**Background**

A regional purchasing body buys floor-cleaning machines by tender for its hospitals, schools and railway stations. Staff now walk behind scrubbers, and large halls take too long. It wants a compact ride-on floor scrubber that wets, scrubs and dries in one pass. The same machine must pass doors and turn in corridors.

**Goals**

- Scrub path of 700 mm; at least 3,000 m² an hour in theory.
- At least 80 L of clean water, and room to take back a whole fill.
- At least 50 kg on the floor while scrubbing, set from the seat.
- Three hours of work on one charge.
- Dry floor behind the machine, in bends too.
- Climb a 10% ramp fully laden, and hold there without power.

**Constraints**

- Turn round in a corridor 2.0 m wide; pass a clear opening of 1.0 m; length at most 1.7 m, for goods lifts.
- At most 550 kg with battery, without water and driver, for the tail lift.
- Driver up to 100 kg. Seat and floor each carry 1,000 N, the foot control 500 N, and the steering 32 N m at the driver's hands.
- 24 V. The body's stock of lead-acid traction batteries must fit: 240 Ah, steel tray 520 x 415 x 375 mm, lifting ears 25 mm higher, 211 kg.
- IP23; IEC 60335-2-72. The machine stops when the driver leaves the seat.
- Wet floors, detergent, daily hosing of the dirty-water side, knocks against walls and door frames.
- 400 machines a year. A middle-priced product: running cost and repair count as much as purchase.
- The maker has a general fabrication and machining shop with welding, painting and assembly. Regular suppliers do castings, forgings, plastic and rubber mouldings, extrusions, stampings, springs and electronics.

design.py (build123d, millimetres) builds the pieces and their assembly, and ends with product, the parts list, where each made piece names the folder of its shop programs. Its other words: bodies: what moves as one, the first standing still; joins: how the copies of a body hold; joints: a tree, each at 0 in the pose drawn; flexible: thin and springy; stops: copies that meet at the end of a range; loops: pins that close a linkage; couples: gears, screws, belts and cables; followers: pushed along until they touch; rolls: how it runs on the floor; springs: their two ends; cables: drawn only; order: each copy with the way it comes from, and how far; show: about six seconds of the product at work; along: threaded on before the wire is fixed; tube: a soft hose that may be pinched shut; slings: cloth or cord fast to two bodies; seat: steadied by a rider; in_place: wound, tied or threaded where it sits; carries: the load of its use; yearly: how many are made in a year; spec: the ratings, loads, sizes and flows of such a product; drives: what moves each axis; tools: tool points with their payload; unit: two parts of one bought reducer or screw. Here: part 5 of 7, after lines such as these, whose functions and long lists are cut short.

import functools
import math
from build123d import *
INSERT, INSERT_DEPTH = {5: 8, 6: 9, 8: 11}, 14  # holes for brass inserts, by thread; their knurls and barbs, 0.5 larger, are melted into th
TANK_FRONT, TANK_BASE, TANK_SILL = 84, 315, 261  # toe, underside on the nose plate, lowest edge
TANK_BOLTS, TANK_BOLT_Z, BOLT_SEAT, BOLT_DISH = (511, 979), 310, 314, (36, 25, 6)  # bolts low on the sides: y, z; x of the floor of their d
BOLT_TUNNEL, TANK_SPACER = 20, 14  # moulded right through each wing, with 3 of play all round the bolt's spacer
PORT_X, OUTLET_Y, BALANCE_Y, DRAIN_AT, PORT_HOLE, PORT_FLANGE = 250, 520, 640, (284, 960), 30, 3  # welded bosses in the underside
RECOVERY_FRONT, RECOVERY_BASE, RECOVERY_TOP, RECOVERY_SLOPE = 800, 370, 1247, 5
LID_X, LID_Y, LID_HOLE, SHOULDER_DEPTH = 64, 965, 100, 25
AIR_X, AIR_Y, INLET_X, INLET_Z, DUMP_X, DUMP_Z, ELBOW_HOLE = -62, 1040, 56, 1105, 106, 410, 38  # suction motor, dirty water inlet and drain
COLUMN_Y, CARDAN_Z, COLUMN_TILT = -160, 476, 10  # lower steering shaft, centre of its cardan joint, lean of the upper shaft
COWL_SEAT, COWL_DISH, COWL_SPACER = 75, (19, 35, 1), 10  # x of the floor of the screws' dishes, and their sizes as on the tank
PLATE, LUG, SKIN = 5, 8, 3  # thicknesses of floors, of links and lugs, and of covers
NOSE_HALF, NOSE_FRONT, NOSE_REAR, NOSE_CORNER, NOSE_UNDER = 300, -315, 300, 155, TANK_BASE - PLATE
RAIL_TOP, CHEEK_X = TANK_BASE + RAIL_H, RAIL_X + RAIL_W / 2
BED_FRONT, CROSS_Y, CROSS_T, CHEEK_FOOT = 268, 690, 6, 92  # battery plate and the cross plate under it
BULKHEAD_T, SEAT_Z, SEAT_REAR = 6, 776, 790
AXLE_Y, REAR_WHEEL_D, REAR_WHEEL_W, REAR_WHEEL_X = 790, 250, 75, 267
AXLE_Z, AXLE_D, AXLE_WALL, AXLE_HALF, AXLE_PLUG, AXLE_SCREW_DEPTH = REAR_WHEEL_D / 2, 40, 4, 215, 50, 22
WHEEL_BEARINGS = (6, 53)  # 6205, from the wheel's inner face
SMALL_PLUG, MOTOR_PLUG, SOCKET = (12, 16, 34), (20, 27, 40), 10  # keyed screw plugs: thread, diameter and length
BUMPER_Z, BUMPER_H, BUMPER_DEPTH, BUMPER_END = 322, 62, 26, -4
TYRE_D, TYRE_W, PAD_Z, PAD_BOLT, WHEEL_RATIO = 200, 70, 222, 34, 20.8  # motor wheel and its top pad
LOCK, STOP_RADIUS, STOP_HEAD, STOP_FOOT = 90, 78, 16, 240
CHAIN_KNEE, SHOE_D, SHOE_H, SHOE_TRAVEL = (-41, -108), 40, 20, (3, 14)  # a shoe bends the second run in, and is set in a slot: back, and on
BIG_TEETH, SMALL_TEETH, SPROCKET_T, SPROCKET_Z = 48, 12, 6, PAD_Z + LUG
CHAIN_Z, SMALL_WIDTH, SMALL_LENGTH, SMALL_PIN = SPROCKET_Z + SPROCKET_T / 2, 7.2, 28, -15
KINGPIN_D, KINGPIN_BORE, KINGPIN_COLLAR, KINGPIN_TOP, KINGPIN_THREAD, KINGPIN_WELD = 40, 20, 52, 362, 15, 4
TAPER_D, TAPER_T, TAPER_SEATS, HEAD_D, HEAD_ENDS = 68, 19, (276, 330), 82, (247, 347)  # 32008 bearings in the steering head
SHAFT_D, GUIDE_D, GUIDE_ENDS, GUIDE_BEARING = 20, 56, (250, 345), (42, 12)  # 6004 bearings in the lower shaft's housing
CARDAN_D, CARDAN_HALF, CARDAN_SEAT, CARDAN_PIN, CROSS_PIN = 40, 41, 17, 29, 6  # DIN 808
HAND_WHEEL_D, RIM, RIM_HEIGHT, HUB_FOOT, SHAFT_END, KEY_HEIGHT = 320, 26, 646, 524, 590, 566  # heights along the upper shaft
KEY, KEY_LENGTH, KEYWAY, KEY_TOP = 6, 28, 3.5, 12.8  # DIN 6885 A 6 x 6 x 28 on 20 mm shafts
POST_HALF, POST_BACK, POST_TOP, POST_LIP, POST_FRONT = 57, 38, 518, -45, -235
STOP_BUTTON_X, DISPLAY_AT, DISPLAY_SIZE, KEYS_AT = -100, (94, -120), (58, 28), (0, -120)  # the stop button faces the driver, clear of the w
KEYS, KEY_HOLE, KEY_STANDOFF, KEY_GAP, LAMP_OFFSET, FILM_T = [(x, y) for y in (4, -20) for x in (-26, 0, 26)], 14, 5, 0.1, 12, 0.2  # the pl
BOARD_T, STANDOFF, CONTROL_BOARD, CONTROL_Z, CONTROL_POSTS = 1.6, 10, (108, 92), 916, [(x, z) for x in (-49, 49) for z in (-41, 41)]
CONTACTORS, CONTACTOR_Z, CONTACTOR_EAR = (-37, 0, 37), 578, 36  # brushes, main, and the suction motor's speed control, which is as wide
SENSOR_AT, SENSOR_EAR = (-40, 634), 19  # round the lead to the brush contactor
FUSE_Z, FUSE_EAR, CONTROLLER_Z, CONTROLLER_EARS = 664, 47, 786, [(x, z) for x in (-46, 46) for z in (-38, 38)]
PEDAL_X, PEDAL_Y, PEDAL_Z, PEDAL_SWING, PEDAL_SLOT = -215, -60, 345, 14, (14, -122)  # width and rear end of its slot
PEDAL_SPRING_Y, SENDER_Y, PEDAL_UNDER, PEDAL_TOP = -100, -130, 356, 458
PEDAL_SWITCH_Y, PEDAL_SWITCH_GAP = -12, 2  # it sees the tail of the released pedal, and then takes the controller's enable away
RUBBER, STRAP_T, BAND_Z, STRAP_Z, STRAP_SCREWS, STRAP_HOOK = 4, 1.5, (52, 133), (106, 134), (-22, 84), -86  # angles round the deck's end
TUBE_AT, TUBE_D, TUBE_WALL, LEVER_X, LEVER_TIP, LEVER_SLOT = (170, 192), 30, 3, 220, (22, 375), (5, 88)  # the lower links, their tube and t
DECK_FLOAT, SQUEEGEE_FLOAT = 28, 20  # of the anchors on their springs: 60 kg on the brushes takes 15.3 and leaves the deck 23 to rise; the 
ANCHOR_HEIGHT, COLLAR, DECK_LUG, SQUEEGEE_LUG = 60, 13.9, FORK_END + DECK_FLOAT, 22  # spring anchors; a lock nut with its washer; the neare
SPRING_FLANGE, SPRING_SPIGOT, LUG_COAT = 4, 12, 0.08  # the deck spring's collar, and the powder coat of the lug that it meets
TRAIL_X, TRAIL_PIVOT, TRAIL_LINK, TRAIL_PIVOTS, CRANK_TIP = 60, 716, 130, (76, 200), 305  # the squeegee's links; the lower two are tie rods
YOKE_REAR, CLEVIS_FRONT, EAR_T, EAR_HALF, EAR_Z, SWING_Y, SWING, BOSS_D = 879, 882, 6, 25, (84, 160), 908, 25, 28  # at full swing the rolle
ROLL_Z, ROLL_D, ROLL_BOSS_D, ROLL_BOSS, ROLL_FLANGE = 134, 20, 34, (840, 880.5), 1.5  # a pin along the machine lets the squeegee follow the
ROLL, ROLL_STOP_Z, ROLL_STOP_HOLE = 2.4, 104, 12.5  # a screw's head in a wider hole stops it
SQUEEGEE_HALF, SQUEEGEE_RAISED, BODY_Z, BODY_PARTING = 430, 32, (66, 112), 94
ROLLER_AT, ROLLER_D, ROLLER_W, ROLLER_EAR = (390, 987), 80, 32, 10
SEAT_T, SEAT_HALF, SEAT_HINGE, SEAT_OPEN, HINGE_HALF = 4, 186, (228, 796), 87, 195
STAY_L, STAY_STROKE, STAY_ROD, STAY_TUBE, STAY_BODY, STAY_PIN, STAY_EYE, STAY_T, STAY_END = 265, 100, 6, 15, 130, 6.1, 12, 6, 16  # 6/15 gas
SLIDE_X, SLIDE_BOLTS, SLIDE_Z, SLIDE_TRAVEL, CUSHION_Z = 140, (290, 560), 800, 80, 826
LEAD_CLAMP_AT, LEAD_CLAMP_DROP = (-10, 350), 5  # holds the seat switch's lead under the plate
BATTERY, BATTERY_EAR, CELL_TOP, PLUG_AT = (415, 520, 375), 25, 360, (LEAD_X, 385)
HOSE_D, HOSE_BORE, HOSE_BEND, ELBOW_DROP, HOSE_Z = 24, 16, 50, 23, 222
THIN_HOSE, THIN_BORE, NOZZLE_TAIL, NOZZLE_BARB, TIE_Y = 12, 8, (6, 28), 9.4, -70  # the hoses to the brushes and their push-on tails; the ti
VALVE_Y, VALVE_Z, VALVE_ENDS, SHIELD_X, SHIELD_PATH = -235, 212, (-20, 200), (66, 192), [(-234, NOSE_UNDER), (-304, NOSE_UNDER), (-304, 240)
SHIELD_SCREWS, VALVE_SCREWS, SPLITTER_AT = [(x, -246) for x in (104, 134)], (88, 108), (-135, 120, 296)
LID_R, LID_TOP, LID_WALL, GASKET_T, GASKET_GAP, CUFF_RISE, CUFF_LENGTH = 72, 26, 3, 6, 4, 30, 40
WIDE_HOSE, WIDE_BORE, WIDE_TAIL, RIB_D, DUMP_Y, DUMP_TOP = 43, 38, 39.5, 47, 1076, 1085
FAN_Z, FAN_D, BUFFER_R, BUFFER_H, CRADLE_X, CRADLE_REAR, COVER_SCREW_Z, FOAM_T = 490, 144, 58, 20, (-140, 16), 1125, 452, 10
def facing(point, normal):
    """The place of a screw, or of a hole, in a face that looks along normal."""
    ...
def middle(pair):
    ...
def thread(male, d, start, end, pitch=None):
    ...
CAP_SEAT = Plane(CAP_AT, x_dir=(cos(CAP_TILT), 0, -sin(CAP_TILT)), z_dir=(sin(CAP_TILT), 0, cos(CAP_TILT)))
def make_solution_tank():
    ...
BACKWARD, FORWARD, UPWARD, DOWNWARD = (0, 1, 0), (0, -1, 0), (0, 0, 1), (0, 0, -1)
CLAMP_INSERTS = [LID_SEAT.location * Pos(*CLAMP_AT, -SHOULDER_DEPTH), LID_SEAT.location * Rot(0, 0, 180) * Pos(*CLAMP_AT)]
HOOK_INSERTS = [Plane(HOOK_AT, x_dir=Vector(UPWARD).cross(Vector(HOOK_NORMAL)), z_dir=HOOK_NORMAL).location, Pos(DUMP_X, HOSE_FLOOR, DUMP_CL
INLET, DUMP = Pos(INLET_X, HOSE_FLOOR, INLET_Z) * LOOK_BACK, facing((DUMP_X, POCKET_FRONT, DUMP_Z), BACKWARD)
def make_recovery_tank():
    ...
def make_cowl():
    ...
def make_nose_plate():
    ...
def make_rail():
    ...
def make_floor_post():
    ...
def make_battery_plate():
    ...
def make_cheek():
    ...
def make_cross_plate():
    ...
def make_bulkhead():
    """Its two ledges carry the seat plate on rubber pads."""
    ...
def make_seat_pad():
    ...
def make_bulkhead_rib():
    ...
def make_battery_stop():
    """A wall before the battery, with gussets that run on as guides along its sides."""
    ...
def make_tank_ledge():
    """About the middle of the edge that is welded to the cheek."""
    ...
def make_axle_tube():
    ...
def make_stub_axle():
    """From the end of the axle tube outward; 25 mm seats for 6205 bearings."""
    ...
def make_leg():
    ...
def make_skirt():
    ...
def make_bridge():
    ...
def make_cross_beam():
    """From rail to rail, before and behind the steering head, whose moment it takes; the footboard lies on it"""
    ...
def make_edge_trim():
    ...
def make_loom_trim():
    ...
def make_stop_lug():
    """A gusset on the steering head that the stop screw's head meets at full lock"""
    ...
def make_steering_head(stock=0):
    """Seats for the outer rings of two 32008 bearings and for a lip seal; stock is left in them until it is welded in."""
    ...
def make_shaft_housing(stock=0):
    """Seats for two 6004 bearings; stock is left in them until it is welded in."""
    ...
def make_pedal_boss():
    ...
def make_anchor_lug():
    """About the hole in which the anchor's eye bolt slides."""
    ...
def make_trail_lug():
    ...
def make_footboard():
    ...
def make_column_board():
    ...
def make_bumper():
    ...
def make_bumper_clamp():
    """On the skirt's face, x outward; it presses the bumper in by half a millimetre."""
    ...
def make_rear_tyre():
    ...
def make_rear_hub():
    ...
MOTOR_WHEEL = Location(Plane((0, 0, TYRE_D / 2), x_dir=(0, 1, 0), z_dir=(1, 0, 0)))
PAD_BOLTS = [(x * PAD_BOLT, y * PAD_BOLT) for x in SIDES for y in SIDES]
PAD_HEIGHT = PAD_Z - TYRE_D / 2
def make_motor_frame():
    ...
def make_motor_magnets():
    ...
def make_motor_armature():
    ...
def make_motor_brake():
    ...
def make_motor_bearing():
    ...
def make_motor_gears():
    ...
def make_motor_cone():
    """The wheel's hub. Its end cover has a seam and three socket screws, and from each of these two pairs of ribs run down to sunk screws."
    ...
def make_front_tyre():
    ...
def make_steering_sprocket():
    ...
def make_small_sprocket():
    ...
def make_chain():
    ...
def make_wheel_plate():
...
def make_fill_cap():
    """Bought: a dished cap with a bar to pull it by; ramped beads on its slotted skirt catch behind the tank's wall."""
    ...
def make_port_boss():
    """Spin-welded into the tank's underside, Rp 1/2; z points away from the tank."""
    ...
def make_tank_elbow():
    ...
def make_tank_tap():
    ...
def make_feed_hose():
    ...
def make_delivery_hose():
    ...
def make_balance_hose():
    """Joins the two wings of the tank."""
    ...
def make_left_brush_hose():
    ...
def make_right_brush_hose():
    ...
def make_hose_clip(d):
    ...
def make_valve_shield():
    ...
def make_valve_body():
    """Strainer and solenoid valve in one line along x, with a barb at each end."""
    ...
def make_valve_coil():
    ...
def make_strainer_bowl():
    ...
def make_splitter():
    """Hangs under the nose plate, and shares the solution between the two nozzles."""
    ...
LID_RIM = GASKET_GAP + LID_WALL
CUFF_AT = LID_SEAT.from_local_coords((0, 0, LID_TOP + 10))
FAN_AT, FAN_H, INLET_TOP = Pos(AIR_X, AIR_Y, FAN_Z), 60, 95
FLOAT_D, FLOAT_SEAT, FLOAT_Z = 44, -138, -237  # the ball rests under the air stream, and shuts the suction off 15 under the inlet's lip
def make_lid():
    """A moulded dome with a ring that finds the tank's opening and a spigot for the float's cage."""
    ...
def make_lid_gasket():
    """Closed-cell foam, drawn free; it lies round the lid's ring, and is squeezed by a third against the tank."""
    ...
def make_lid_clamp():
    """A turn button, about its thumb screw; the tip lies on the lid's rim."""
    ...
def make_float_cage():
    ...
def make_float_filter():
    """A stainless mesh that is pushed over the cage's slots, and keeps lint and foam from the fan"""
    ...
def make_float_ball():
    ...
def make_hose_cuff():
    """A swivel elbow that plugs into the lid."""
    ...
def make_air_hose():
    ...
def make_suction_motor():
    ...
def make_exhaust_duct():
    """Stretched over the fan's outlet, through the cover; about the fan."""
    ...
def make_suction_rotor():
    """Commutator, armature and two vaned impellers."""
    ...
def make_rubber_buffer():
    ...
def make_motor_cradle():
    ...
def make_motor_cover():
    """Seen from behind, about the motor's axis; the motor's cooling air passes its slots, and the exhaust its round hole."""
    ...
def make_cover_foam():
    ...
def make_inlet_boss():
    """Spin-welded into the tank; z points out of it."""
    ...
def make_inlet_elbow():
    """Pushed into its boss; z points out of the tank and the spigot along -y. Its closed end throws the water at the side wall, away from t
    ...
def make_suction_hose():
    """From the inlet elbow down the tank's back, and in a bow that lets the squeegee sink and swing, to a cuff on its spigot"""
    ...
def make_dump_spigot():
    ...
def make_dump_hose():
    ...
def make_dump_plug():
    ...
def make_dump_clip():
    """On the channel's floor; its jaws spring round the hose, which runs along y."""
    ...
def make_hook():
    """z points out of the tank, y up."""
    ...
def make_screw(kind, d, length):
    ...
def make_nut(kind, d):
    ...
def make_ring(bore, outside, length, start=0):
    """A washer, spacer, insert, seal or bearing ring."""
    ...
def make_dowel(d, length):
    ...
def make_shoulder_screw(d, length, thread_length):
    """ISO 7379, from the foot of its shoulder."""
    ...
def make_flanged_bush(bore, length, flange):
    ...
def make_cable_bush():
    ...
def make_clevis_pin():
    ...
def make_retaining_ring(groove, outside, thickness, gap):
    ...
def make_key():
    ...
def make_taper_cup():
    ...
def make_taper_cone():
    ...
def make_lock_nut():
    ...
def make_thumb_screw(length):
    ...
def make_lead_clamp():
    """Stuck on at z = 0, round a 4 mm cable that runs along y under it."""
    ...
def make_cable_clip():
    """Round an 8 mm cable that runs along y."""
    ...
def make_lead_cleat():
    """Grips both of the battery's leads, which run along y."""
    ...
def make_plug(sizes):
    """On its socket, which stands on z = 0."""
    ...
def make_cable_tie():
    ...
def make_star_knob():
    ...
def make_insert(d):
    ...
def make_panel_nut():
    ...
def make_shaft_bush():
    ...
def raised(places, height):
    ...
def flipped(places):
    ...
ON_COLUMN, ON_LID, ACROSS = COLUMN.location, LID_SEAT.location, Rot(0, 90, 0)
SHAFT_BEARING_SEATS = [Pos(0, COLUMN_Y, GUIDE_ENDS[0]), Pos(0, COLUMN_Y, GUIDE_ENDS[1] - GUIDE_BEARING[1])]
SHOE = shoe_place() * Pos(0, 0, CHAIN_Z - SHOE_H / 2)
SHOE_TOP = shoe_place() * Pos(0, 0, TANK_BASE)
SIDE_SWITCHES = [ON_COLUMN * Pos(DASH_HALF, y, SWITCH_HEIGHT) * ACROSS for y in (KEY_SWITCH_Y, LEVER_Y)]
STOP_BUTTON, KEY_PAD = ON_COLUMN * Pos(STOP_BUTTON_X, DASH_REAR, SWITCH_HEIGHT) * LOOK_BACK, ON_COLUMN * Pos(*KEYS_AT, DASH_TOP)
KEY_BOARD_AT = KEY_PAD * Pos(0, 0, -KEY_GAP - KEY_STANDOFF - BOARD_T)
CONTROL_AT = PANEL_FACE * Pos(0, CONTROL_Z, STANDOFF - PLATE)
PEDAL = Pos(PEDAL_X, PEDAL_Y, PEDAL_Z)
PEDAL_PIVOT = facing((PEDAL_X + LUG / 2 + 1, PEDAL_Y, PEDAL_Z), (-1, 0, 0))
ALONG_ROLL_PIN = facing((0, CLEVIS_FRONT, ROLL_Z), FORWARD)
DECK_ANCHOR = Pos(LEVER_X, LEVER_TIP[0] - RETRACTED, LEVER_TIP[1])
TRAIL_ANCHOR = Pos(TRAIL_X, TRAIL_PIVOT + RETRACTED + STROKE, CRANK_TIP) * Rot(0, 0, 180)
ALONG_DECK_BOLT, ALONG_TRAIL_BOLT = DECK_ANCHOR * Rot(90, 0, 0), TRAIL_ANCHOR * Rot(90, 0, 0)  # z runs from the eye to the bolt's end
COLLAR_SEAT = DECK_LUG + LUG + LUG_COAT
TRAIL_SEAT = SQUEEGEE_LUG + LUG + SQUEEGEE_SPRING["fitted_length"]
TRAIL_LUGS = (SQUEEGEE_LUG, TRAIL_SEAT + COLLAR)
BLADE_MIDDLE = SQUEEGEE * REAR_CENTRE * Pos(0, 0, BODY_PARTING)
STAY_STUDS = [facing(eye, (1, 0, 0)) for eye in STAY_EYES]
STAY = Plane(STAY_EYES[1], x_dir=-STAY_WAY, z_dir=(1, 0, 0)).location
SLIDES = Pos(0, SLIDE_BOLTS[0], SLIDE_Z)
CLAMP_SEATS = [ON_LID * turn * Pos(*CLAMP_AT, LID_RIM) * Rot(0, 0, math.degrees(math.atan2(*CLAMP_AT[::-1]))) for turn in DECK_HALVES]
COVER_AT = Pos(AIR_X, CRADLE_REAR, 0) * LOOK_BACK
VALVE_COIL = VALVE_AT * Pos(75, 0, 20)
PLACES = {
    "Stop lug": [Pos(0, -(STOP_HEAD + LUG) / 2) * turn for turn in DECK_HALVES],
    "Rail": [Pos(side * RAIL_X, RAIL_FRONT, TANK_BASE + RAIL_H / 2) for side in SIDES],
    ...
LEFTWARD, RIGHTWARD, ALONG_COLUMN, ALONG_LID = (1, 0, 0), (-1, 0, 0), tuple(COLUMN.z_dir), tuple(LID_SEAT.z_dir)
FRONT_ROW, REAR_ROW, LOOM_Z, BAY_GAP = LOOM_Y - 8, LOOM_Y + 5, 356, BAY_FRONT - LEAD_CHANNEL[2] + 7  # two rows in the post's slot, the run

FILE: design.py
def down_the_kingpin(x, y, row):
    return [(row, -120, LOOM_Z + 8), (x, -55, 394), (x, y, 394), "steering", (x, y, PAD_Z - 12)]


def into_plug(name, number, lead, shift=0):
    """Straight into the back of a plug."""
    length = (SMALL_PLUG if name == "Small plug" else MOTOR_PLUG)[2]
    return [(PLACES[name][number - 1] * Pos(0, 0, length + more)).position + Vector(0, 0, shift) for more in (lead, 0)]


DECK_LEAD, TRAIL_LEAD, VALVE_LEAD = [into_plug("Small plug", number, 16) for number in (1, 2, 3)]
LEFT_LEAD, RIGHT_LEAD = [into_plug("Motor plug", number, 34) for number in (1, 2)]
DECK_TILT, TRAIL_TILT = 13.2, 22.6  # of the links, at the end of the actuators' stroke
TRAILING = dict(zip(("tie rod 1", "tie rod 2", "trail link"), PLACES["Tie rod"] + PLACES["Trail link"]))
FLOAT_RISE = round(FLOAT_SEAT - FLOAT_Z - math.sqrt((FLOAT_D / 2) ** 2 - 20**2), 1)
STAY_OPEN = (Pos(0, *SEAT_HINGE) * Rot(SEAT_OPEN, 0, 0) * Pos(STAY_EYES[1] - (0, *SEAT_HINGE))).position - STAY_EYES[0]  # the gas spring, with the seat tipped up
STAY_SWING, STAY_TRAVEL = math.ceil(STAY_OPEN.get_angle(STAY_WAY)), math.ceil(STAY_OPEN.length - STAY_SHUT)
WHEEL_UNIT = ("Motor frame", "Motor magnets", "Motor armature", "Motor brake", "Motor bearing", "Motor gears", "Motor cone", "Front tyre")


if __name__ == "__main__":
    assembly = Compound(children=[
        Pos(0, 0, NOSE_UNDER) * make_nose_plate(),  # Nose plate-1
        Pos() * make_steering_head(),  # Steering head-1
        Pos(0, COLUMN_Y) * make_shaft_housing(),  # Shaft housing-1
        *[at * make_stop_lug() for at in PLACES["Stop lug"]],  # Stop lug
        *[at * make_rail() for at in PLACES["Rail"]],  # Rail
        *[at * make_floor_post() for at in PLACES["Floor post"]],  # Floor post
        *[at * make_nut("DIN929", 6) for at in PLACES["Floor nut"]],  # Floor nut
        *[at * make_cross_beam() for at in PLACES["Cross beam"]],  # Cross beam
        *[at * make_edge_trim() for at in PLACES["Edge trim"]],  # Edge trim
        Pos() * make_bridge(),  # Bridge-1
        *[at * make_leg() for at in PLACES["Leg"]],  # Leg
        Pos() * make_skirt(),  # Skirt-1
        *[at * make_nut("DIN929", 5) for at in PLACES["Clamp nut"]],  # Clamp nut
        facing((-CHEEK_X, PEDAL_Y, PEDAL_Z), (-1, 0, 0)) * make_pedal_boss(),  # Pedal boss-1
        *[at * make_anchor_lug() for at in PLACES["Anchor lug"]],  # Anchor lug
        *[at * make_cheek() for at in PLACES["Cheek"]],  # Cheek
        *[at * make_tank_ledge() for at in PLACES["Tank ledge"]],  # Tank ledge
        Pos(0, CROSS_Y) * make_cross_plate(),  # Cross plate-1
        *[at * make_trail_lug() for at in PLACES["Trail lug"]],  # Trail lug
        Pos(0, AXLE_Y, AXLE_Z) * ACROSS * make_axle_tube(),  # Axle tube-1
        *[at * make_stub_axle() for at in PLACES["Stub axle"]],  # Stub axle
        Pos(0, 0, RAIL_TOP) * make_battery_plate(),  # Battery plate-1
        Pos(0, 0, RECOVERY_BASE) * make_battery_stop(),  # Battery stop-1
        Pos(0, RECOVERY_FRONT - BULKHEAD_T) * make_bulkhead_rib(),  # Bulkhead rib-1
        Pos(0, RECOVERY_FRONT) * make_bulkhead(),  # Bulkhead-1
        *[at * make_screw("ISO4762", 8, 16) for at in PLACES["Bulkhead screw"]],  # Bulkhead screw
        *[at * make_seat_pad() for at in PLACES["Seat pad"]],  # Seat pad
        Pos() * make_footboard(),  # Footboard-1
        Pos() * make_column_board(),  # Column board-1
        *[at * make_screw("ISO7380", 6, 12) for at in PLACES["Floor screw"]],  # Floor screw
        Pos(0, 0, BUMPER_Z) * make_bumper(),  # Bumper-1
        *[at * make_bumper_clamp() for at in PLACES["Bumper clamp"]],  # Bumper clamp
        *[at * make_screw("ISO7380", 5, 10) for at in PLACES["Clamp screw"]],  # Clamp screw
        *[at * make_rear_tyre() for at in PLACES["Rear tyre"]],  # Rear tyre
        *[at * make_rear_hub() for at in PLACES["Rear hub"]],  # Rear hub
        *[at * make_ring(25, 33.6, 15) for at in PLACES["Wheel bearing inner ring"]],  # Wheel bearing inner ring
        *[at * make_ring(33.6, 52, 15) for at in PLACES["Wheel bearing outer ring"]],  # Wheel bearing outer ring
        *[at * make_ring(25.2, 32, WHEEL_BEARINGS[1] - WHEEL_BEARINGS[0] - 15) for at in PLACES["Wheel spacer"]],  # Wheel spacer
        *[at * make_ring(10.5, 30, 2.5) for at in PLACES["Axle washer"]],  # Axle washer
        *[at * make_screw("ISO4017", 10, 20) for at in PLACES["Axle screw"]],  # Axle screw
        MOTOR_WHEEL * make_motor_frame(),  # Motor frame-1
        MOTOR_WHEEL * make_motor_magnets(),  # Motor magnets-1
        MOTOR_WHEEL * make_motor_armature(),  # Motor armature-1
        MOTOR_WHEEL * make_motor_brake(),  # Motor brake-1
        MOTOR_WHEEL * make_motor_bearing(),  # Motor bearing-1
        MOTOR_WHEEL * make_motor_gears(),  # Motor gears-1
        MOTOR_WHEEL * make_motor_cone(),  # Motor cone-1
        MOTOR_WHEEL * make_front_tyre(),  # Front tyre-1
        Pos(0, 0, PAD_Z) * make_wheel_plate(),  # Wheel plate-1
        Pos() * make_kingpin(),  # Kingpin-1
        Pos(0, 0, KINGPIN_TOP) * make_kingpin_liner(),  # Kingpin liner-1
        Pos(0, 0, SPROCKET_Z) * make_steering_sprocket(),  # Steering sprocket-1
        *[at * make_screw("ISO4762", 10, 30) for at in PLACES["Wheel screw"]],  # Wheel screw
        Pos(0, STOP_RADIUS, SPROCKET_Z + SPROCKET_T) * make_screw("ISO4762", 10, 20),  # Stop screw-1
        facing((0, STOP_RADIUS, SPROCKET_Z), DOWNWARD) * make_nut("ISO7040", 10),  # Stop screw nut-1
        *[at * make_taper_cup() for at in PLACES["Taper cup"]],  # Taper cup
        *[at * make_taper_cone() for at in PLACES["Taper cone"]],  # Taper cone
        Pos(0, 0, HEAD_ENDS[0]) * make_ring(KINGPIN_COLLAR, TAPER_D, 8),  # Kingpin seal-1
        Pos(0, 0, TAPER_SEATS[1] + TAPER_T) * make_lock_nut(),  # Lock nut-1
        Pos(0, STOP_RADIUS, TANK_BASE) * make_steering_switch(),  # Steering switch-1
        *[at * make_ring(20, 27, 12) for at in PLACES["Shaft bearing inner ring"]],  # Shaft bearing inner ring
        *[at * make_ring(27, 42, 12) for at in PLACES["Shaft bearing outer ring"]],  # Shaft bearing outer ring
        SHAFT_BEARING_SEATS[0] * Pos(0, 0, GUIDE_BEARING[1]) * make_ring(20.2, 26, GUIDE_ENDS[1] - GUIDE_ENDS[0] - 2 * GUIDE_BEARING[1]),  # Shaft spacer-1
        Pos(0, COLUMN_Y) * make_lower_shaft(),  # Lower shaft-1
        Pos(0, COLUMN_Y, GUIDE_ENDS[1] + 0.05) * make_retaining_ring(19, 24.6, 1.2, 3.6),  # Shaft circlip-1
        Pos(0, COLUMN_Y, CHAIN_Z) * make_small_sprocket(),  # Small sprocket-1
        Pos(0, 0, CHAIN_Z) * make_chain(),  # Chain-1
        SHOE * make_ring(10.2, SHOE_D, SHOE_H),  # Chain shoe-1
        SHOE * Pos(0, 0, SHOE_H) * make_ring(10.5, 24, NOSE_UNDER - CHAIN_Z - SHOE_H / 2),  # Shoe spacer-1
        *[at * make_ring(10.5, 20, 2) for at in PLACES["Shoe washer"]],  # Shoe washer
        SHOE * Rot(180, 0, 0) * Pos(0, 0, 2) * make_screw("ISO4017", 10, 110),  # Shoe bolt-1
        SHOE_TOP * Pos(0, 0, 2) * make_nut("ISO7040", 10),  # Shoe nut-1
        Pos(0, COLUMN_Y, CARDAN_Z) * make_cardan_fork((0, 1, 0)),  # Lower fork-1
        ON_COLUMN * make_cardan_cross(),  # Cardan cross-1
        ON_COLUMN * Rot(180, 0, 0) * Rot(0, 0, 90) * make_cardan_fork((1, 0, 0)),  # Upper fork-1
        facing((0, COLUMN_Y + 16, CHAIN_Z + SMALL_PIN), FORWARD) * make_ring(3.6, CROSS_PIN, 32),  # Sprocket pin-1
        *[at * make_ring(3.6, CROSS_PIN, 40) for at in PLACES["Cardan pin"]],  # Cardan pin
        ON_COLUMN * make_upper_shaft(),  # Upper shaft-1
        ON_COLUMN * Pos(0, 0, POST_TOP) * make_shaft_bush(),  # Column bush-1
        ON_COLUMN * Pos(SHAFT_D / 2 - KEYWAY, 0, KEY_HEIGHT) * ACROSS * make_key(),  # Wheel key-1
        ON_COLUMN * make_hand_wheel(),  # Hand wheel-1
        ON_COLUMN * Pos(0, 0, SHAFT_END + 6) * make_screw("ISO4762", 8, 20),  # Hand wheel screw-1
        Pos() * make_post_back(),  # Post back-1
        *[at * make_post_side() for at in PLACES["Post side"]],  # Post side
        *[at * make_nut("DIN929", 6) for at in PLACES["Cowl nut"]],  # Cowl nut
        PANEL_FACE * make_electrics_plate(),  # Electrics plate-1
        *[at * make_screw("ISO4762", 8, 16) for at in PLACES["Column screw"]],  # Column screw
        *[at * make_contactor() for at in PLACES["Contactor"]],  # Contactor
        PANEL_FACE * Pos(CONTACTORS[2], CONTACTOR_Z) * make_suction_control(),  # Suction control-1
        PANEL_FACE * Pos(0, FUSE_Z) * make_fuse_box(),  # Fuse box-1
        PANEL_FACE * Pos(*SENSOR_AT) * make_current_sensor(),  # Current sensor-1
        PANEL_FACE * Pos(0, CONTROLLER_Z) * make_traction_controller(),  # Traction controller-1
        *[at * make_screw("ISO7380", 4, 8) for at in PLACES["Device screw"]],  # Device screw
        *[at * make_ring(3, 4.2, STANDOFF) for at in PLACES["Control standoff"]],  # Control standoff
        CONTROL_AT * make_control_board(),  # Control board-1
        *[at * make_screw("ISO7380", 3, 6) for at in PLACES["Control board screw"]],  # Control board screw
        Pos() * make_cowl(),  # Cowl-1
        *[at * make_ring(6.4, COWL_SPACER, COWL_SEAT - POST_HALF - SKIN) for at in PLACES["Cowl spacer"]],  # Cowl spacer
        *[at * make_ring(6.4, 18, 1.6) for at in PLACES["Cowl washer"]],  # Cowl washer
        *[at * make_screw("ISO7380", 6, 25) for at in PLACES["Cowl screw"]],  # Cowl screw
        *[at * make_insert(5) for at in PLACES["Lip insert"]],  # Lip insert
        ON_COLUMN * make_dashboard(),  # Dashboard-1
        *[at * make_screw("ISO7380", 5, 10) for at in PLACES["Dashboard screw"]],  # Dashboard screw
        SIDE_SWITCHES[0] * make_key_switch(),  # Key switch-1
        SIDE_SWITCHES[1] * make_direction_switch(),  # Direction switch-1
        STOP_BUTTON * make_stop_button(),  # Stop button-1
        *[at * make_panel_nut() for at in PLACES["Panel nut"]],  # Panel nut
        ON_COLUMN * Pos(*DISPLAY_AT, DASH_TOP) * make_display(),  # Display-1
        *[at * make_ring(3, 4.2, KEY_STANDOFF) for at in PLACES["Key standoff"]],  # Key standoff
        KEY_BOARD_AT * make_key_board(),  # Key board-1
        *[at * make_screw("ISO7380", 3, 6) for at in PLACES["Key board screw"]],  # Key board screw
        KEY_PAD * make_key_film(),  # Key film-1
        PEDAL * make_pedal_arm(),  # Pedal arm-1
        PEDAL * make_pedal_pad(),  # Pedal pad-1
        flipped(raised([PEDAL_PIVOT], 1))[0] * make_flanged_bush(10, 7, 0.8),  # Pedal bush-1
        PEDAL_PIVOT * make_shoulder_screw(10, 10, 13),  # Pedal pivot-1
        Pos(PEDAL_X, PEDAL_SPRING_Y, TANK_BASE) * make_screw("ISO4762", 5, 6),  # Spring seat-1
        Pos(PEDAL_X, PEDAL_SPRING_Y, TANK_BASE) * make_pedal_spring(),  # Pedal spring-1
        Pos(PEDAL_X, SENDER_Y, NOSE_UNDER) * make_sender_body(),  # Sender body-1
        Pos(PEDAL_X, SENDER_Y, NOSE_UNDER) * make_sender_plunger(),  # Sender plunger-1
        Pos(PEDAL_X, PEDAL_SWITCH_Y, NOSE_UNDER) * make_pedal_switch(),  # Pedal switch-1
        DECK * make_deck(),  # Deck-1
        *[at * make_deck_bracket() for at in PLACES["Deck bracket"]],  # Deck bracket
        *[at * make_screw("ISO4762", 8, 20) for at in PLACES["Bracket screw"]],  # Bracket screw
        *[at * make_brush_gearbox() for at in PLACES["Brush gearbox"]],  # Brush gearbox
        *[at * make_brush_motor() for at in PLACES["Brush motor"]],  # Brush motor
        *[at * make_brush_spindle() for at in PLACES["Brush spindle"]],  # Brush spindle
        *[at * make_screw("ISO4762", 8, 25) for at in PLACES["Gearmotor screw"]],  # Gearmotor screw
        *[at * make_key() for at in PLACES["Hub key"]],  # Hub key
        *[at * make_brush_hub() for at in PLACES["Brush hub"]],  # Brush hub
        *[at * make_dowel(10, 20) for at in PLACES["Drive pin"]],  # Drive pin
        *[at * make_ring(8.4, 30, 1.5) for at in PLACES["Hub washer"]],  # Hub washer
        *[at * make_screw("ISO4762", 8, 20) for at in PLACES["Hub screw"]],  # Hub screw
        *[at * make_brush_back() for at in PLACES["Brush back"]],  # Brush back
        *[at * make_bristles() for at in PLACES["Bristles"]],  # Bristles
        *[at * make_nozzle() for at in PLACES["Nozzle"]],  # Nozzle
        *[at * make_splash_band() for at in PLACES["Splash band"]],  # Splash band
        *[at * make_band_strap() for at in PLACES["Band strap"]],  # Band strap
        *[at * make_screw("ISO7380", 5, 12) for at in PLACES["Strap screw"]],  # Strap screw
        *[at * make_band_latch() for at in PLACES["Band latch"]],  # Band latch
        *[at * make_screw("ISO7380", 5, 10) for at in PLACES["Latch screw"]],  # Latch screw
        *[at * make_apron() for at in PLACES["Apron"]],  # Apron
        *[at * make_apron_bar() for at in PLACES["Apron bar"]],  # Apron bar
        *[at * make_screw("ISO7380", 5, 16) for at in PLACES["Apron screw"]],  # Apron screw
        *[at * make_lower_link() for at in PLACES["Lower link"]],  # Lower link
        *[at * make_upper_link() for at in PLACES["Upper link"]],  # Upper link
        Pos(0, *TUBE_AT) * ACROSS * make_lift_tube(),  # Lift tube-1
        Pos(LEVER_X, *TUBE_AT) * make_lift_lever(),  # Lift lever-1
        *[at * make_flanged_bush(10, 7, 0.8) for at in PLACES["Link bush"]],  # Link bush
        *[at * make_shoulder_screw(10, 10, 13) for at in PLACES["Leg pivot"]],  # Leg pivot
        *[at * make_shoulder_screw(10, 10, 13) for at in PLACES["Deck pivot"]],  # Deck pivot
        *[at * make_nut("ISO4035", 8) for at in PLACES["Leg nut"]],  # Leg nut
        *[at * make_nut("ISO4035", 8) for at in PLACES["Deck nut"]],  # Deck nut
        *[at * make_actuator_case() for at in PLACES["Actuator case"]],  # Actuator case
        *[at * make_actuator_rod() for at in PLACES["Actuator rod"]],  # Actuator rod
        DECK_ANCHOR * make_eye_bolt(130),  # Deck eye bolt-1
        TRAIL_ANCHOR * make_eye_bolt(130),  # Trail eye bolt-1
        ALONG_DECK_BOLT * Pos(0, 0, COLLAR_SEAT) * make_spring_collar(),  # Spring collar-1
        ALONG_TRAIL_BOLT * Pos(0, 0, TRAIL_SEAT + 2.5) * make_nut("ISO7040", 10),  # Collar nut-1
        ALONG_TRAIL_BOLT * Pos(0, 0, TRAIL_SEAT) * make_ring(10.5, 30, 2.5),  # Spring washer-1
        ALONG_TRAIL_BOLT * Pos(0, 0, TRAIL_LUGS[1] + LUG + SQUEEGEE_FLOAT) * make_nut("ISO7040", 10),  # Stop nut-1
        ALONG_DECK_BOLT * Pos(0, 0, COLLAR_SEAT + SPRING_FLANGE) * make_deck_spring(),  # Deck spring-1
        ALONG_TRAIL_BOLT * Pos(0, 0, SQUEEGEE_LUG + LUG) * make_squeegee_spring(),  # Squeegee spring-1
        *[at * make_clevis_pin() for at in PLACES["Clevis pin"]],  # Clevis pin
        *[at * make_retaining_ring(8, 16, 1, 6.5) for at in PLACES["E-clip"]],  # E-clip
        *[at * make_trail_link() for at in PLACES["Trail link"]],  # Trail link
        *[at * make_tie_rod() for at in PLACES["Tie rod"]],  # Tie rod
        Pos(TRAIL_X, TRAIL_PIVOT, TRAIL_PIVOTS[1]) * make_trail_crank(),  # Trail crank-1
        *[at * make_flanged_bush(10, 7, 0.8) for at in PLACES["Trail bush"]],  # Trail bush
        *[at * make_shoulder_screw(10, 10, 13) for at in PLACES["Lug pivot"]],  # Lug pivot
        *[at * make_shoulder_screw(10, 10, 13) for at in PLACES["Yoke pivot"]],  # Yoke pivot
        Pos(0, YOKE_Y) * make_yoke(),  # Yoke-1
        facing((0, ROLL_BOSS[1], ROLL_Z), FORWARD) * make_roll_boss(),  # Roll boss-1
        *[at * make_shaft_bush() for at in PLACES["Roll bush"]],  # Roll bush
        ALONG_ROLL_PIN * make_roll_pin(),  # Roll pin-1
        ALONG_ROLL_PIN * Pos(0, 0, ROLL_GROOVE - 2) * make_ring(20.1, 28, 2),  # Roll washer-1
        ALONG_ROLL_PIN * Pos(0, 0, ROLL_GROOVE + 0.05) * make_retaining_ring(19, 24.6, 1.2, 3.6),  # Roll circlip-1
        facing((0, CLEVIS_FRONT, ROLL_STOP_Z), FORWARD) * make_screw("ISO4762", 6, 6),  # Roll stop-1
        SQUEEGEE * make_swing_clevis(),  # Swing clevis-1
        SQUEEGEE * Pos(0, 0, EAR_Z[0] + EAR_T) * make_shoulder_screw(12, 70, 16),  # Swing pin-1
        SQUEEGEE * facing((0, 0, EAR_Z[0]), DOWNWARD) * make_nut("ISO4035", 10),  # Swing nut-1
        SQUEEGEE * Pos(0, 0, BODY_Z[1]) * make_swing_arm(),  # Swing arm-1
        SQUEEGEE * make_swing_boss(),  # Swing boss-1
        *[at * make_flanged_bush(12, 12, 1) for at in PLACES["Swing bush"]],  # Swing bush
        *[at * make_castor_fork() for at in PLACES["Castor fork"]],  # Castor fork
        *[at * make_castor_wheel() for at in PLACES["Castor wheel"]],  # Castor wheel
        *[at * make_nut("ISO4035", 10) for at in PLACES["Castor nut"]],  # Castor nut
        SQUEEGEE * make_squeegee_body(),  # Squeegee body-1
        *[at * make_star_knob() for at in PLACES["Star knob"]],  # Star knob
        SQUEEGEE * REAR_CENTRE * make_rear_blade(),  # Rear blade-1
        *[at * make_blade_band() for at in PLACES["Blade band"]],  # Blade band
        BLADE_MIDDLE * Rot(0, 0, -BLADE_LATCH_ANGLE) * Pos(REAR_R + RUBBER + STRAP_T, 0) * Plane.YZ.location * make_blade_latch(),  # Blade latch-1
        *[at * make_screw("ISO7380", 5, 12) for at in PLACES["Band screw"]],  # Band screw
        SQUEEGEE * FRONT_CENTRE * make_front_blade(),  # Front blade-1
        SQUEEGEE * FRONT_CENTRE * make_front_band(),  # Front band-1
        *[at * make_screw("ISO7380", 5, 12) for at in PLACES["Blade screw"]],  # Blade screw
        *[at * make_roller() for at in PLACES["Roller"]],  # Roller
        *[at * make_ring(10.2, 14, ROLLER_W + 1) for at in PLACES["Roller sleeve"]],  # Roller sleeve
        *[at * make_ring(10.5, 20, 2) for at in PLACES["Roller washer"]],  # Roller washer
        *[at * make_screw("ISO4017", 10, 100) for at in PLACES["Roller bolt"]],  # Roller bolt
        *[at * make_nut("ISO7040", 10) for at in PLACES["Roller nut"]],  # Roller nut
        Pos() * make_solution_tank(),  # Solution tank-1
        *[at * make_ring(8.4, TANK_SPACER, BOLT_SEAT - CHEEK_X - LUG) for at in PLACES["Tank spacer"]],  # Tank spacer
        *[at * make_ring(8.4, 28, 1.5) for at in PLACES["Tank washer"]],  # Tank washer
        *[at * make_screw("ISO4762", 8, 130) for at in PLACES["Tank bolt"]],  # Tank bolt
        *[at * make_insert(8) for at in PLACES["Hinge insert"]],  # Hinge insert
        CAP_SEAT.location * make_fill_cap(),  # Fill cap-1
        *[at * make_port_boss() for at in PLACES["Port boss"]],  # Port boss
        *[at * make_tank_tap() for at in PLACES["Tank tap"]],  # Tank tap
        *[at * make_tank_elbow() for at in PLACES["Tank elbow"]],  # Tank elbow
        Pos() * make_feed_hose(),  # Feed hose-1
        Pos() * make_delivery_hose(),  # Delivery hose-1
        Pos(0, BALANCE_Y, ELBOW_Z) * make_balance_hose(),  # Balance hose-1
        *[at * make_hose_clip(HOSE_D) for at in PLACES["Hose clip"]],  # Hose clip
        Plane((PORT_X, TIE_Y, middle((HOSE_Z, VALVE_Z))), x_dir=RIGHTWARD, z_dir=Vector(FEED_HOSE[3]) - Vector(FEED_HOSE[4])).location * make_cable_tie(),  # Cable tie-1
        Pos() * make_left_brush_hose(),  # Left brush hose-1
        Pos() * make_right_brush_hose(),  # Right brush hose-1
        *[at * make_hose_clip(THIN_HOSE) for at in PLACES["Small hose clip"]],  # Small hose clip
        Pos() * make_valve_shield(),  # Valve shield-1
        *[at * make_screw("ISO7380", 5, 8) for at in PLACES["Shield screw"]],  # Shield screw
        VALVE_AT * make_valve_body(),  # Valve body-1
        VALVE_COIL * make_valve_coil(),  # Valve coil-1
        VALVE_AT * Pos(132, 0, -18) * make_strainer_bowl(),  # Strainer bowl-1
        *[at * make_screw("ISO7380", 5, 12) for at in PLACES["Valve screw"]],  # Valve screw
        Pos(SPLITTER_AT) * make_splitter(),  # Splitter-1
        Pos(SPLITTER_AT) * facing((0, 0, -10), DOWNWARD) * make_screw("ISO7380", 5, 30),  # Splitter screw-1
        Pos() * make_recovery_tank(),  # Recovery tank-1
        *[at * make_insert(8) for at in PLACES["Stay insert"]],  # Stay insert
        *[at * make_screw("ISO7380", 8, 16) for at in PLACES["Stay screw"]],  # Stay screw
        *[at * make_insert(6) for at in PLACES["Cradle insert"]],  # Cradle insert
        *[at * make_insert(5) for at in PLACES["Small insert"]],  # Small insert
        ON_LID * make_lid(),  # Lid-1
        ON_LID * Pos(0, 0, GASKET_GAP - GASKET_T) * make_lid_gasket(),  # Lid gasket-1
        *[at * make_lid_clamp() for at in PLACES["Lid clamp"]],  # Lid clamp
        CLAMP_INSERTS[0] * make_ring(5.3, 10, SHOULDER_DEPTH + LID_RIM),  # Long spacer-1
        CLAMP_INSERTS[1] * make_ring(5.3, 10, LID_RIM),  # Short spacer-1

        CLAMP_SEATS[0] * Pos(0, 0, SKIN) * make_thumb_screw(45),  # Long clamp screw-1
        CLAMP_SEATS[1] * Pos(0, 0, SKIN) * make_thumb_screw(20),  # Short clamp screw-1
        ON_LID * make_float_cage(),  # Float cage-1
        ON_LID * make_float_filter(),  # Float filter-1
        ON_LID * Pos(0, 0, FLOAT_Z) * make_float_ball(),  # Float ball-1
        Pos(CUFF_AT) * make_hose_cuff(),  # Hose cuff-1
        Pos() * make_air_hose(),  # Air hose-1
        FAN_AT * make_suction_motor(),  # Suction motor-1
        FAN_AT * make_suction_rotor(),  # Suction rotor-1
        FAN_AT * make_exhaust_duct(),  # Exhaust duct-1
        *[at * make_rubber_buffer() for at in PLACES["Rubber buffer"]],  # Rubber buffer
        *[at * make_screw("ISO7380", 6, 10) for at in PLACES["Buffer screw"]],  # Buffer screw
        Pos() * make_motor_cradle(),  # Motor cradle-1
        *[at * make_nut("DIN929", 5) for at in PLACES["Cover nut"]],  # Cover nut
        *[at * make_screw("ISO7380", 6, 12) for at in PLACES["Cradle screw"]],  # Cradle screw
        COVER_AT * make_motor_cover(),  # Motor cover-1
        COVER_AT * Pos(-28, FAN_Z + 28, -FOAM_T) * make_cover_foam(),  # Cover foam-1
        *[at * make_screw("ISO7380", 5, 10) for at in PLACES["Cover screw"]],  # Cover screw
        INLET * make_inlet_boss(),  # Inlet boss-1
        INLET * make_inlet_elbow(),  # Inlet elbow-1
        Pos() * make_suction_hose(),  # Suction hose-1
        DUMP * make_dump_spigot(),  # Dump spigot-1
        Pos(DUMP_X, 0) * make_dump_hose(),  # Dump hose-1
        *[at * make_hose_clip(WIDE_HOSE) for at in PLACES["Wide hose clip"]],  # Wide hose clip
        Pos(DUMP_X, DUMP_Y, DUMP_TOP) * make_dump_plug(),  # Dump plug-1
        HOOK_INSERTS[1] * make_dump_clip(),  # Dump clip-1
        HOOK_INSERTS[0] * make_hook(),  # Hook-1
        *[at * make_screw("ISO7380", 5, 12) for at in PLACES["Hook screw"]],  # Hook screw
        BATTERY_AT * make_battery_tray(),  # Battery tray-1
        BATTERY_AT * make_battery_cells(),  # Battery cells-1
        Pos(*PLUG_AT, RECOVERY_BASE + CELL_TOP) * make_battery_plug(),  # Battery plug-1
        Pos() * make_hinge_bracket(),  # Hinge bracket-1
        *[at * make_cable_bush() for at in PLACES["Cable bush"]],  # Cable bush
        *[at * make_cable_clip() for at in PLACES["Cable clip"]],  # Cable clip
        Pos(*LEAD_CLAMP_AT, SEAT_Z) * make_lead_clamp(),  # Lead clamp-1
        *[at * make_lead_cleat() for at in PLACES["Lead cleat"]],  # Lead cleat
        *[at * make_plug(SMALL_PLUG) for at in PLACES["Small plug"]],  # Small plug
        *[at * make_plug(MOTOR_PLUG) for at in PLACES["Motor plug"]],  # Motor plug
        Pos() * make_loom_trim(),  # Loom trim-1
        *[at * make_screw("ISO7380", 5, 8) for at in PLACES["Clip screw"]],  # Clip screw
        *[at * make_screw("ISO7380", 8, 16) for at in PLACES["Hinge screw"]],  # Hinge screw
        Pos() * make_seat_plate(),  # Seat plate-1
        Pos() * make_back_plate(),  # Back plate-1
        *[at * make_flanged_bush(10, 7, 0.8) for at in PLACES["Seat bush"]],  # Seat bush
        *[at * make_shoulder_screw(10, 10, 13) for at in PLACES["Seat pivot"]],  # Seat pivot
        *[at * make_nut("ISO7040", 8) for at in PLACES["Seat nut"]],  # Seat nut
        STAY_STUDS[0] * make_bracket_stud(),  # Bracket stud-1
        STAY_STUDS[1] * make_seat_stud(),  # Seat stud-1
        STAY * Pos(STAY_SHUT - STAY_L, 0) * make_stay_rod(),  # Stay rod-1
        STAY * make_stay_tube(),  # Stay tube-1
        *[at * make_retaining_ring(5, 11, 0.7, 4.1) for at in PLACES["Stay clip"]],  # Stay clip
        Pos() * make_seat(),  # Seat-1
        SLIDES * make_seat_pan(),  # Seat pan-1
        SLIDES * make_slide_rails(),  # Slide rails-1
        SLIDES * Pos(SLIDE_X + 17, 0, 20) * make_slide_lever(),  # Slide lever-1
        *[at * make_ring(8.4, 18, SLIDE_Z - SEAT_TOP) for at in PLACES["Seat spacer"]],  # Seat spacer
        *[at * make_screw("ISO7380", 8, 35) for at in PLACES["Slide screw"]],  # Slide screw
    ])

product = {
    "name": "Ride-on scrubber-dryer, 700 mm path, 24 V",
    "yearly": 400,
    "pieces": {
        "Nose plate": {"folder": "nose_plate", "material": "structural steel S355", "finish": "black paint"},
        "Steering head": {"folder": "steering_head", "material": "structural steel S355", "finish": "black paint"},
        "Shaft housing": {"folder": "shaft_housing", "material": "structural steel S355", "finish": "black paint"},
        "Stop lug": {"folder": "stop_lug", "material": "structural steel S355", "finish": "black paint"},
        "Rail": {"folder": "rail", "material": "mild steel S235", "finish": "black paint"},
        "Floor post": {"folder": "floor_post", "material": "mild steel S235", "finish": "black paint"},
        "Floor nut": {"bought": "hexagon weld nut DIN 929 M6", "material": "mild steel", "finish": "black paint", "grams": 3, "threads": [thread(False, 6, (0, 0, 0), (0, 0, 5))]},
        "Cross beam": {"folder": "cross_beam", "material": "structural steel S355", "finish": "black paint"},
        "Edge trim": {"bought": "edge protection channel for 8 mm plate, cut to length", "material": "rubber EPDM", "finish": "black rubber", "grams": 14},
        "Bridge": {"folder": "bridge", "material": "mild steel S235", "finish": "black paint"},
        "Leg": {"folder": "leg", "material": "mild steel S235", "finish": "black paint"},
        "Skirt": {"folder": "skirt", "material": "mild steel S235", "finish": "black paint"},
        "Clamp nut": {"bought": "hexagon weld nut DIN 929 M5", "material": "mild steel", "finish": "black paint", "grams": 2, "threads": [thread(False, 5, (0, 0, 0), (0, 0, 4))]},
        "Pedal boss": {"folder": "pedal_boss", "material": "structural steel S355", "finish": "black paint"},
        "Anchor lug": {"folder": "anchor_lug", "material": "structural steel S355", "finish": "black paint"},
        "Cheek": {"folder": "cheek", "material": "mild steel S235", "finish": "black paint"},
        "Tank ledge": {"folder": "tank_ledge", "material": "mild steel S235", "finish": "black paint"},
        "Cross plate": {"folder": "cross_plate", "material": "mild steel S235", "finish": "black paint"},
        "Trail lug": {"folder": "trail_lug", "material": "mild steel S235", "finish": "black paint"},
        "Axle tube": {"folder": "axle_tube", "material": "structural steel S355", "finish": "black paint"},
        "Stub axle": {"folder": "stub_axle", "material": "structural steel S355", "finish": "steel"},
        "Battery plate": {"folder": "battery_plate", "material": "mild steel S235", "finish": "black paint"},
        "Battery stop": {"folder": "battery_stop", "material": "structural steel S355", "finish": "black paint"},
        "Bulkhead rib": {"folder": "bulkhead_rib", "material": "mild steel S235", "finish": "black paint"},
        "Bulkhead": {"folder": "bulkhead", "material": "mild steel S235", "finish": "black paint"},
        "Bulkhead screw": {"bought": "ISO4762 M8x16", "finish": "zinc steel"},
        "Seat pad": {"bought": "self-adhesive rubber pad 40 x 40 x 4, 70 Shore A", "material": "rubber EPDM", "finish": "black rubber", "grams": 8},
        "Footboard": {"folder": "footboard", "material": "aluminium 5052-H32", "finish": "aluminium"},
        "Column board": {"folder": "column_board", "material": "aluminium 5052-H32", "finish": "aluminium"},
        "Floor screw": {"bought": "ISO7380 M6x12", "finish": "stainless steel"},
        "Bumper": {"bought": "rubber fender profile 62 x 26, cut to length", "material": "rubber EPDM", "finish": "#dcdad4 rubber", "grams": 1500},
        "Bumper clamp": {"folder": "bumper_clamp", "material": "mild steel S235", "finish": "black paint"},
        "Clamp screw": {"bought": "ISO7380 M5x10", "finish": "stainless steel"},
        "Rear tyre": {"bought": "wheel 250 x 75, grey non-marking rubber tyre, 400 kg", "material": "rubber", "finish": "#9a9995 rubber", "grams": 1600},
        "Rear hub": {"bought": "wheel 250 x 75, grey non-marking rubber tyre, 400 kg", "material": "cast aluminium", "finish": "#2a2a2a paint", "grams": 2300},
        "Wheel bearing inner ring": {"bought": "BEARING 6205"},
        "Wheel bearing outer ring": {"bought": "BEARING 6205"},
        "Wheel spacer": {"bought": "spacer sleeve 25.2 x 32 x 32, zinc steel", "material": "steel", "finish": "zinc steel", "grams": 77},
        "Axle washer": {"bought": "large or penny washer ISO7093 M10, 30 x 2.5, zinc steel", "material": "mild steel", "finish": "zinc steel", "grams": 12},
        "Axle screw": {"bought": "ISO4017 M10x20", "finish": "zinc steel"},
        "Motor frame": {"bought": "motor wheel 200 x 70, rubber tyre, 24 V 600 W, planetary gearbox 20.8:1, spring brake 8 N m", "material": "cast aluminium", "finish": "aluminium", "grams": 3200, "threads": [thread(False, 10, (x, PAD_HEIGHT, z), (x, PAD_HEIGHT - 18, z)) for x, z in PAD_BOLTS]},
        "Motor magnets": {"bought": "motor wheel 200 x 70, rubber tyre, 24 V 600 W, planetary gearbox 20.8:1, spring brake 8 N m", "material": "ferrite", "finish": "dark grey", "grams": 1900},
        "Motor armature": {"bought": "motor wheel 200 x 70, rubber tyre, 24 V 600 W, planetary gearbox 20.8:1, spring brake 8 N m", "material": "steel and copper", "finish": "copper", "grams": 3900},
        "Motor brake": {"bought": "motor wheel 200 x 70, rubber tyre, 24 V 600 W, planetary gearbox 20.8:1, spring brake 8 N m", "material": "steel", "finish": "black paint", "grams": 1700},
        "Motor bearing": {"bought": "motor wheel 200 x 70, rubber tyre, 24 V 600 W, planetary gearbox 20.8:1, spring brake 8 N m", "material": "steel", "finish": "steel", "grams": 900},
        "Motor gears": {"bought": "motor wheel 200 x 70, rubber tyre, 24 V 600 W, planetary gearbox 20.8:1, spring brake 8 N m", "material": "steel", "finish": "steel", "grams": 1500},
        "Motor cone": {"bought": "motor wheel 200 x 70, rubber tyre, 24 V 600 W, planetary gearbox 20.8:1, spring brake 8 N m", "material": "cast aluminium", "finish": "aluminium", "grams": 2600},
        "Front tyre": {"bought": "motor wheel 200 x 70, rubber tyre, 24 V 600 W, planetary gearbox 20.8:1, spring brake 8 N m", "material": "rubber", "finish": "#9a9995 rubber", "grams": 1000},
        "Wheel plate": {"folder": "wheel_plate", "material": "structural steel S355", "finish": "zinc steel"},
        "Kingpin": {"folder": "kingpin", "material": "structural steel S355", "finish": "zinc steel", "threads": [thread(True, KINGPIN_D, (0, 0, KINGPIN_TOP), (0, 0, KINGPIN_TOP - KINGPIN_THREAD), 1.5)]},
        "Kingpin liner": {"bought": "flanged cable sleeve 18 x 20, cut to length", "material": "PA6", "finish": "black plastic", "grams": 10},
        "Steering sprocket": {"folder": "steering_sprocket", "material": "steel C45", "finish": "zinc steel"},
        "Wheel screw": {"bought": "ISO4762 M10x30", "finish": "zinc steel"},
        "Stop screw": {"bought": "ISO4762 M10x20", "finish": "zinc steel"},
        "Stop screw nut": {"bought": "ISO7040 M10", "finish": "zinc steel"},
        "Taper cup": {"bought": "taper roller bearing 32008, 40 x 68 x 19", "material": "bearing steel 100Cr6", "finish": "ground steel", "grams": 89},
        "Taper cone": {"bought": "taper roller bearing 32008, 40 x 68 x 19", "material": "bearing steel 100Cr6", "finish": "ground steel", "grams": 181},
        "Kingpin seal": {"bought": "shaft seal 52 x 68 x 8, NBR", "material": "rubber NBR", "finish": "black rubber", "grams": 18},
        "Lock nut": {"bought": "self-locking bearing nut M40 x 1.5", "material": "steel", "finish": "blackened steel", "grams": 85, "threads": [thread(False, KINGPIN_D, (0, 0, 0), (0, 0, 9), 1.5)]},
        "Steering switch": {"bought": "inductive proximity switch M12 x 1, 24 V, NPN, 4 mm", "material": "brass", "finish": "nickel", "grams": 40, "threads": [thread(True, 12, (0, 0, 0), (0, 0, -60), 1)]},
        "Shaft bearing inner ring": {"bought": "BEARING 6004"},
        "Shaft bearing outer ring": {"bought": "BEARING 6004"},
        "Shaft spacer": {"bought": "spacer sleeve 20.2 x 26 x 71, zinc steel", "material": "steel", "finish": "zinc steel", "grams": 117},
        "Lower shaft": {"folder": "lower_shaft", "material": "steel C45", "finish": "steel"},
        "Shaft circlip": {"bought": "shaft circlip DIN 471 20 x 1.2, groove 19 x 1.3", "material": "spring steel", "finish": "blackened steel", "grams": 1.3},
        "Small sprocket": {"bought": "sprocket 08B-1, 12 teeth, bore 20, with cross hole", "material": "steel C45", "finish": "steel", "grams": 150},
        "Chain": {"bought": "roller chain 08B-1, simplex, 58 pitches", "material": "steel", "finish": "grey steel", "grams": 515},
        "Chain shoe": {"bought": "round chain tensioner shoe 40 x 20 for 08B, with a steel sleeve for M10", "material": "UHMW polyethylene", "finish": "black plastic", "grams": 30},
        "Shoe spacer": {"bought": "spacer sleeve 10.5 x 24 x 67, zinc steel", "material": "steel", "finish": "zinc steel", "grams": 192},
        "Shoe washer": {"bought": "ISO7089 M10", "finish": "zinc steel"},
        "Shoe bolt": {"bought": "ISO4017 M10x110", "finish": "zinc steel"},
        "Shoe nut": {"bought": "ISO7040 M10", "finish": "zinc steel"},
        "Lower fork": {"bought": "universal joint DIN 808, 20 x 40 x 82", "material": "steel", "finish": "blackened steel", "grams": 230},
        "Cardan cross": {"bought": "universal joint DIN 808, 20 x 40 x 82", "material": "steel", "finish": "steel", "grams": 50},
        "Upper fork": {"bought": "universal joint DIN 808, 20 x 40 x 82", "material": "steel", "finish": "blackened steel", "grams": 230},
        "Sprocket pin": {"bought": "slotted spring pin ISO 8752 6 x 32, heavy duty", "material": "spring steel", "finish": "blackened steel", "grams": 4},
        "Cardan pin": {"bought": "slotted spring pin ISO 8752 6 x 40, heavy duty", "material": "spring steel", "finish": "blackened steel", "grams": 5},
        "Upper shaft": {"folder": "upper_shaft", "material": "steel C45", "finish": "zinc steel"},
        "Column bush": {"bought": "flanged plain bush 20 x 23 x 16.5, flange 30, plastic", "material": "filled pa6 with solid lubricant", "finish": "dark grey plastic", "grams": 3},
        "Wheel key": {"bought": "parallel key DIN6885 A 6 x 6 x 28, steel C45", "material": "steel C45", "finish": "steel", "grams": 7.5},
        "Hand wheel": {"bought": "steering wheel 320 with spinner knob, bore 20 with keyway", "material": "polyurethane on steel", "finish": "#252525 plastic", "grams": 1500},
        "Hand wheel screw": {"bought": "ISO4762 M8x20", "finish": "blackened steel"},
        "Post back": {"folder": "post_back", "material": "mild steel S235", "finish": "black paint"},
        "Post side": {"folder": "post_side", "material": "mild steel S235", "finish": "black paint"},
        "Cowl nut": {"bought": "hexagon weld nut DIN 929 M6", "material": "mild steel", "finish": "black paint", "grams": 3, "threads": [thread(False, 6, (0, 0, 0), (0, 0, 5))]},
        "Electrics plate": {"folder": "electrics_plate", "material": "mild steel S235", "finish": "black paint"},
        "Column screw": {"bought": "ISO4762 M8x16", "finish": "zinc steel"},
        "Contactor": {"bought": "two-pole DC contactor 24 V 100 A", "material": "plastic and copper", "finish": "black plastic", "grams": 330},
        "Suction control": {"bought": "PWM speed control 24 V 30 A for a brushed DC motor, with soft start and signal input", "material": "aluminium", "finish": "aluminium", "grams": 180},
        "Fuse box": {"bought": "fuse box, 5 ways, with fuses of 50, 50, 30, 10 and 3 A", "material": "plastic and copper", "finish": "dark grey plastic", "grams": 160},
        "Current sensor": {"bought": "Hall current sensor 50 A, 5 V, with a 12 mm window", "material": "plastic", "finish": "blue plastic", "grams": 25},
        "Traction controller": {"bought": "traction controller 24 V 110 A for a permanent-magnet motor, with brake output", "material": "aluminium", "finish": "aluminium", "grams": 650},
        "Device screw": {"bought": "ISO7380 M4x8", "finish": "zinc steel"},
        "Control standoff": {"bought": "STANDOFF M3x10"},
        "Control board": {"folder": "control_board", "material": "FR4", "finish": "green"},
        "Control board screw": {"bought": "ISO7380 M3x6", "finish": "zinc steel"},
        "Cowl": {"folder": "cowl", "material": "HDPE", "finish": "#b9b7b0 plastic"},
        "Cowl spacer": {"bought": "spacer sleeve 6.4 x 10 x 15, stainless", "material": "stainless steel", "finish": "stainless steel", "grams": 5.5},
        "Cowl washer": {"bought": "large or penny washer ISO7093 M6, 18 x 1.6, stainless A2", "material": "stainless steel", "finish": "stainless steel", "grams": 2.8},
        "Cowl screw": {"bought": "ISO7380 M6x25", "finish": "stainless steel"},
        "Lip insert": {"bought": "knurled and barbed closed-end brass heat-set insert M5 x 14 for polyethylene", "material": "brass", "finish": "brass", "grams": 5, "threads": [thread(False, 5, (0, 0, 0), (0, 0, 1.5 - INSERT_DEPTH))]},
        "Dashboard": {"folder": "dashboard", "material": "mild steel S235", "finish": "black paint"},
        "Dashboard screw": {"bought": "ISO7380 M5x10", "finish": "stainless steel"},
        "Key switch": {"bought": "panel key switch 22 mm, 2 positions, maintained, 1 NO, 24 V 6 A", "material": "plastic", "finish": "dark grey plastic", "grams": 60, "threads": [thread(True, 22, (0, 0, 0), (0, 0, -14), 1)]},
        "Direction switch": {"bought": "lever switch 22 mm with rubber boot, forward, off, reverse, 24 V 6 A", "material": "plastic", "finish": "#3a3a3a plastic", "grams": 55, "threads": [thread(True, 22, (0, 0, 0), (0, 0, -14), 1)]},
        "Stop button": {"bought": "emergency stop button 22 mm, 40 mm head, twist release, 1 NC, 24 V 6 A", "material": "plastic", "finish": "red plastic", "grams": 60, "threads": [thread(True, 22, (0, 0, 0), (0, 0, -14), 1)]},
        "Panel nut": {"bought": "hex lock nut M22x1, 26 across flats, 2.5 high", "material": "brass", "finish": "nickel", "grams": 5, "threads": [thread(False, 22, (0, 0, 0), (0, 0, 2.5), 1)]},
        "Display": {"bought": "sealed LCD panel display 58 x 28, 5 V, serial", "material": "plastic", "finish": "#56624f plastic", "grams": 30},
        "Key standoff": {"bought": "STANDOFF M3x5"},
        "Key board": {"folder": "key_board", "material": "FR4", "finish": "green"},
        "Key board screw": {"bought": "ISO7380 M3x6", "finish": "zinc steel"},
        "Key film": {"folder": "key_film", "material": "PET", "finish": "dark grey plastic", "flexible": True},
        "Pedal arm": {"folder": "pedal_arm", "material": "mild steel S235", "finish": "black paint"},
        "Pedal pad": {"folder": "pedal_pad", "material": "mild steel S235", "finish": "black paint"},
        "Pedal bush": {"bought": "flanged plain bush 10 x 12 x 7, flange 18, plastic", "material": "filled pa6 with solid lubricant", "finish": "dark grey plastic", "grams": 0.6},
        "Pedal pivot": {"bought": "shoulder screw 10 x 10, M8, ISO 7379, 12.9, with locking patch", "material": "alloy steel", "finish": "zinc steel", "grams": 20, "threads": [thread(True, 8, (0, 0, 0), (0, 0, -13))]},
        "Spring seat": {"bought": "ISO4762 M5x6", "finish": "zinc steel"},
        "Pedal spring": {"folder": "pedal_spring", "material": "spring steel", "finish": "zinc steel"},
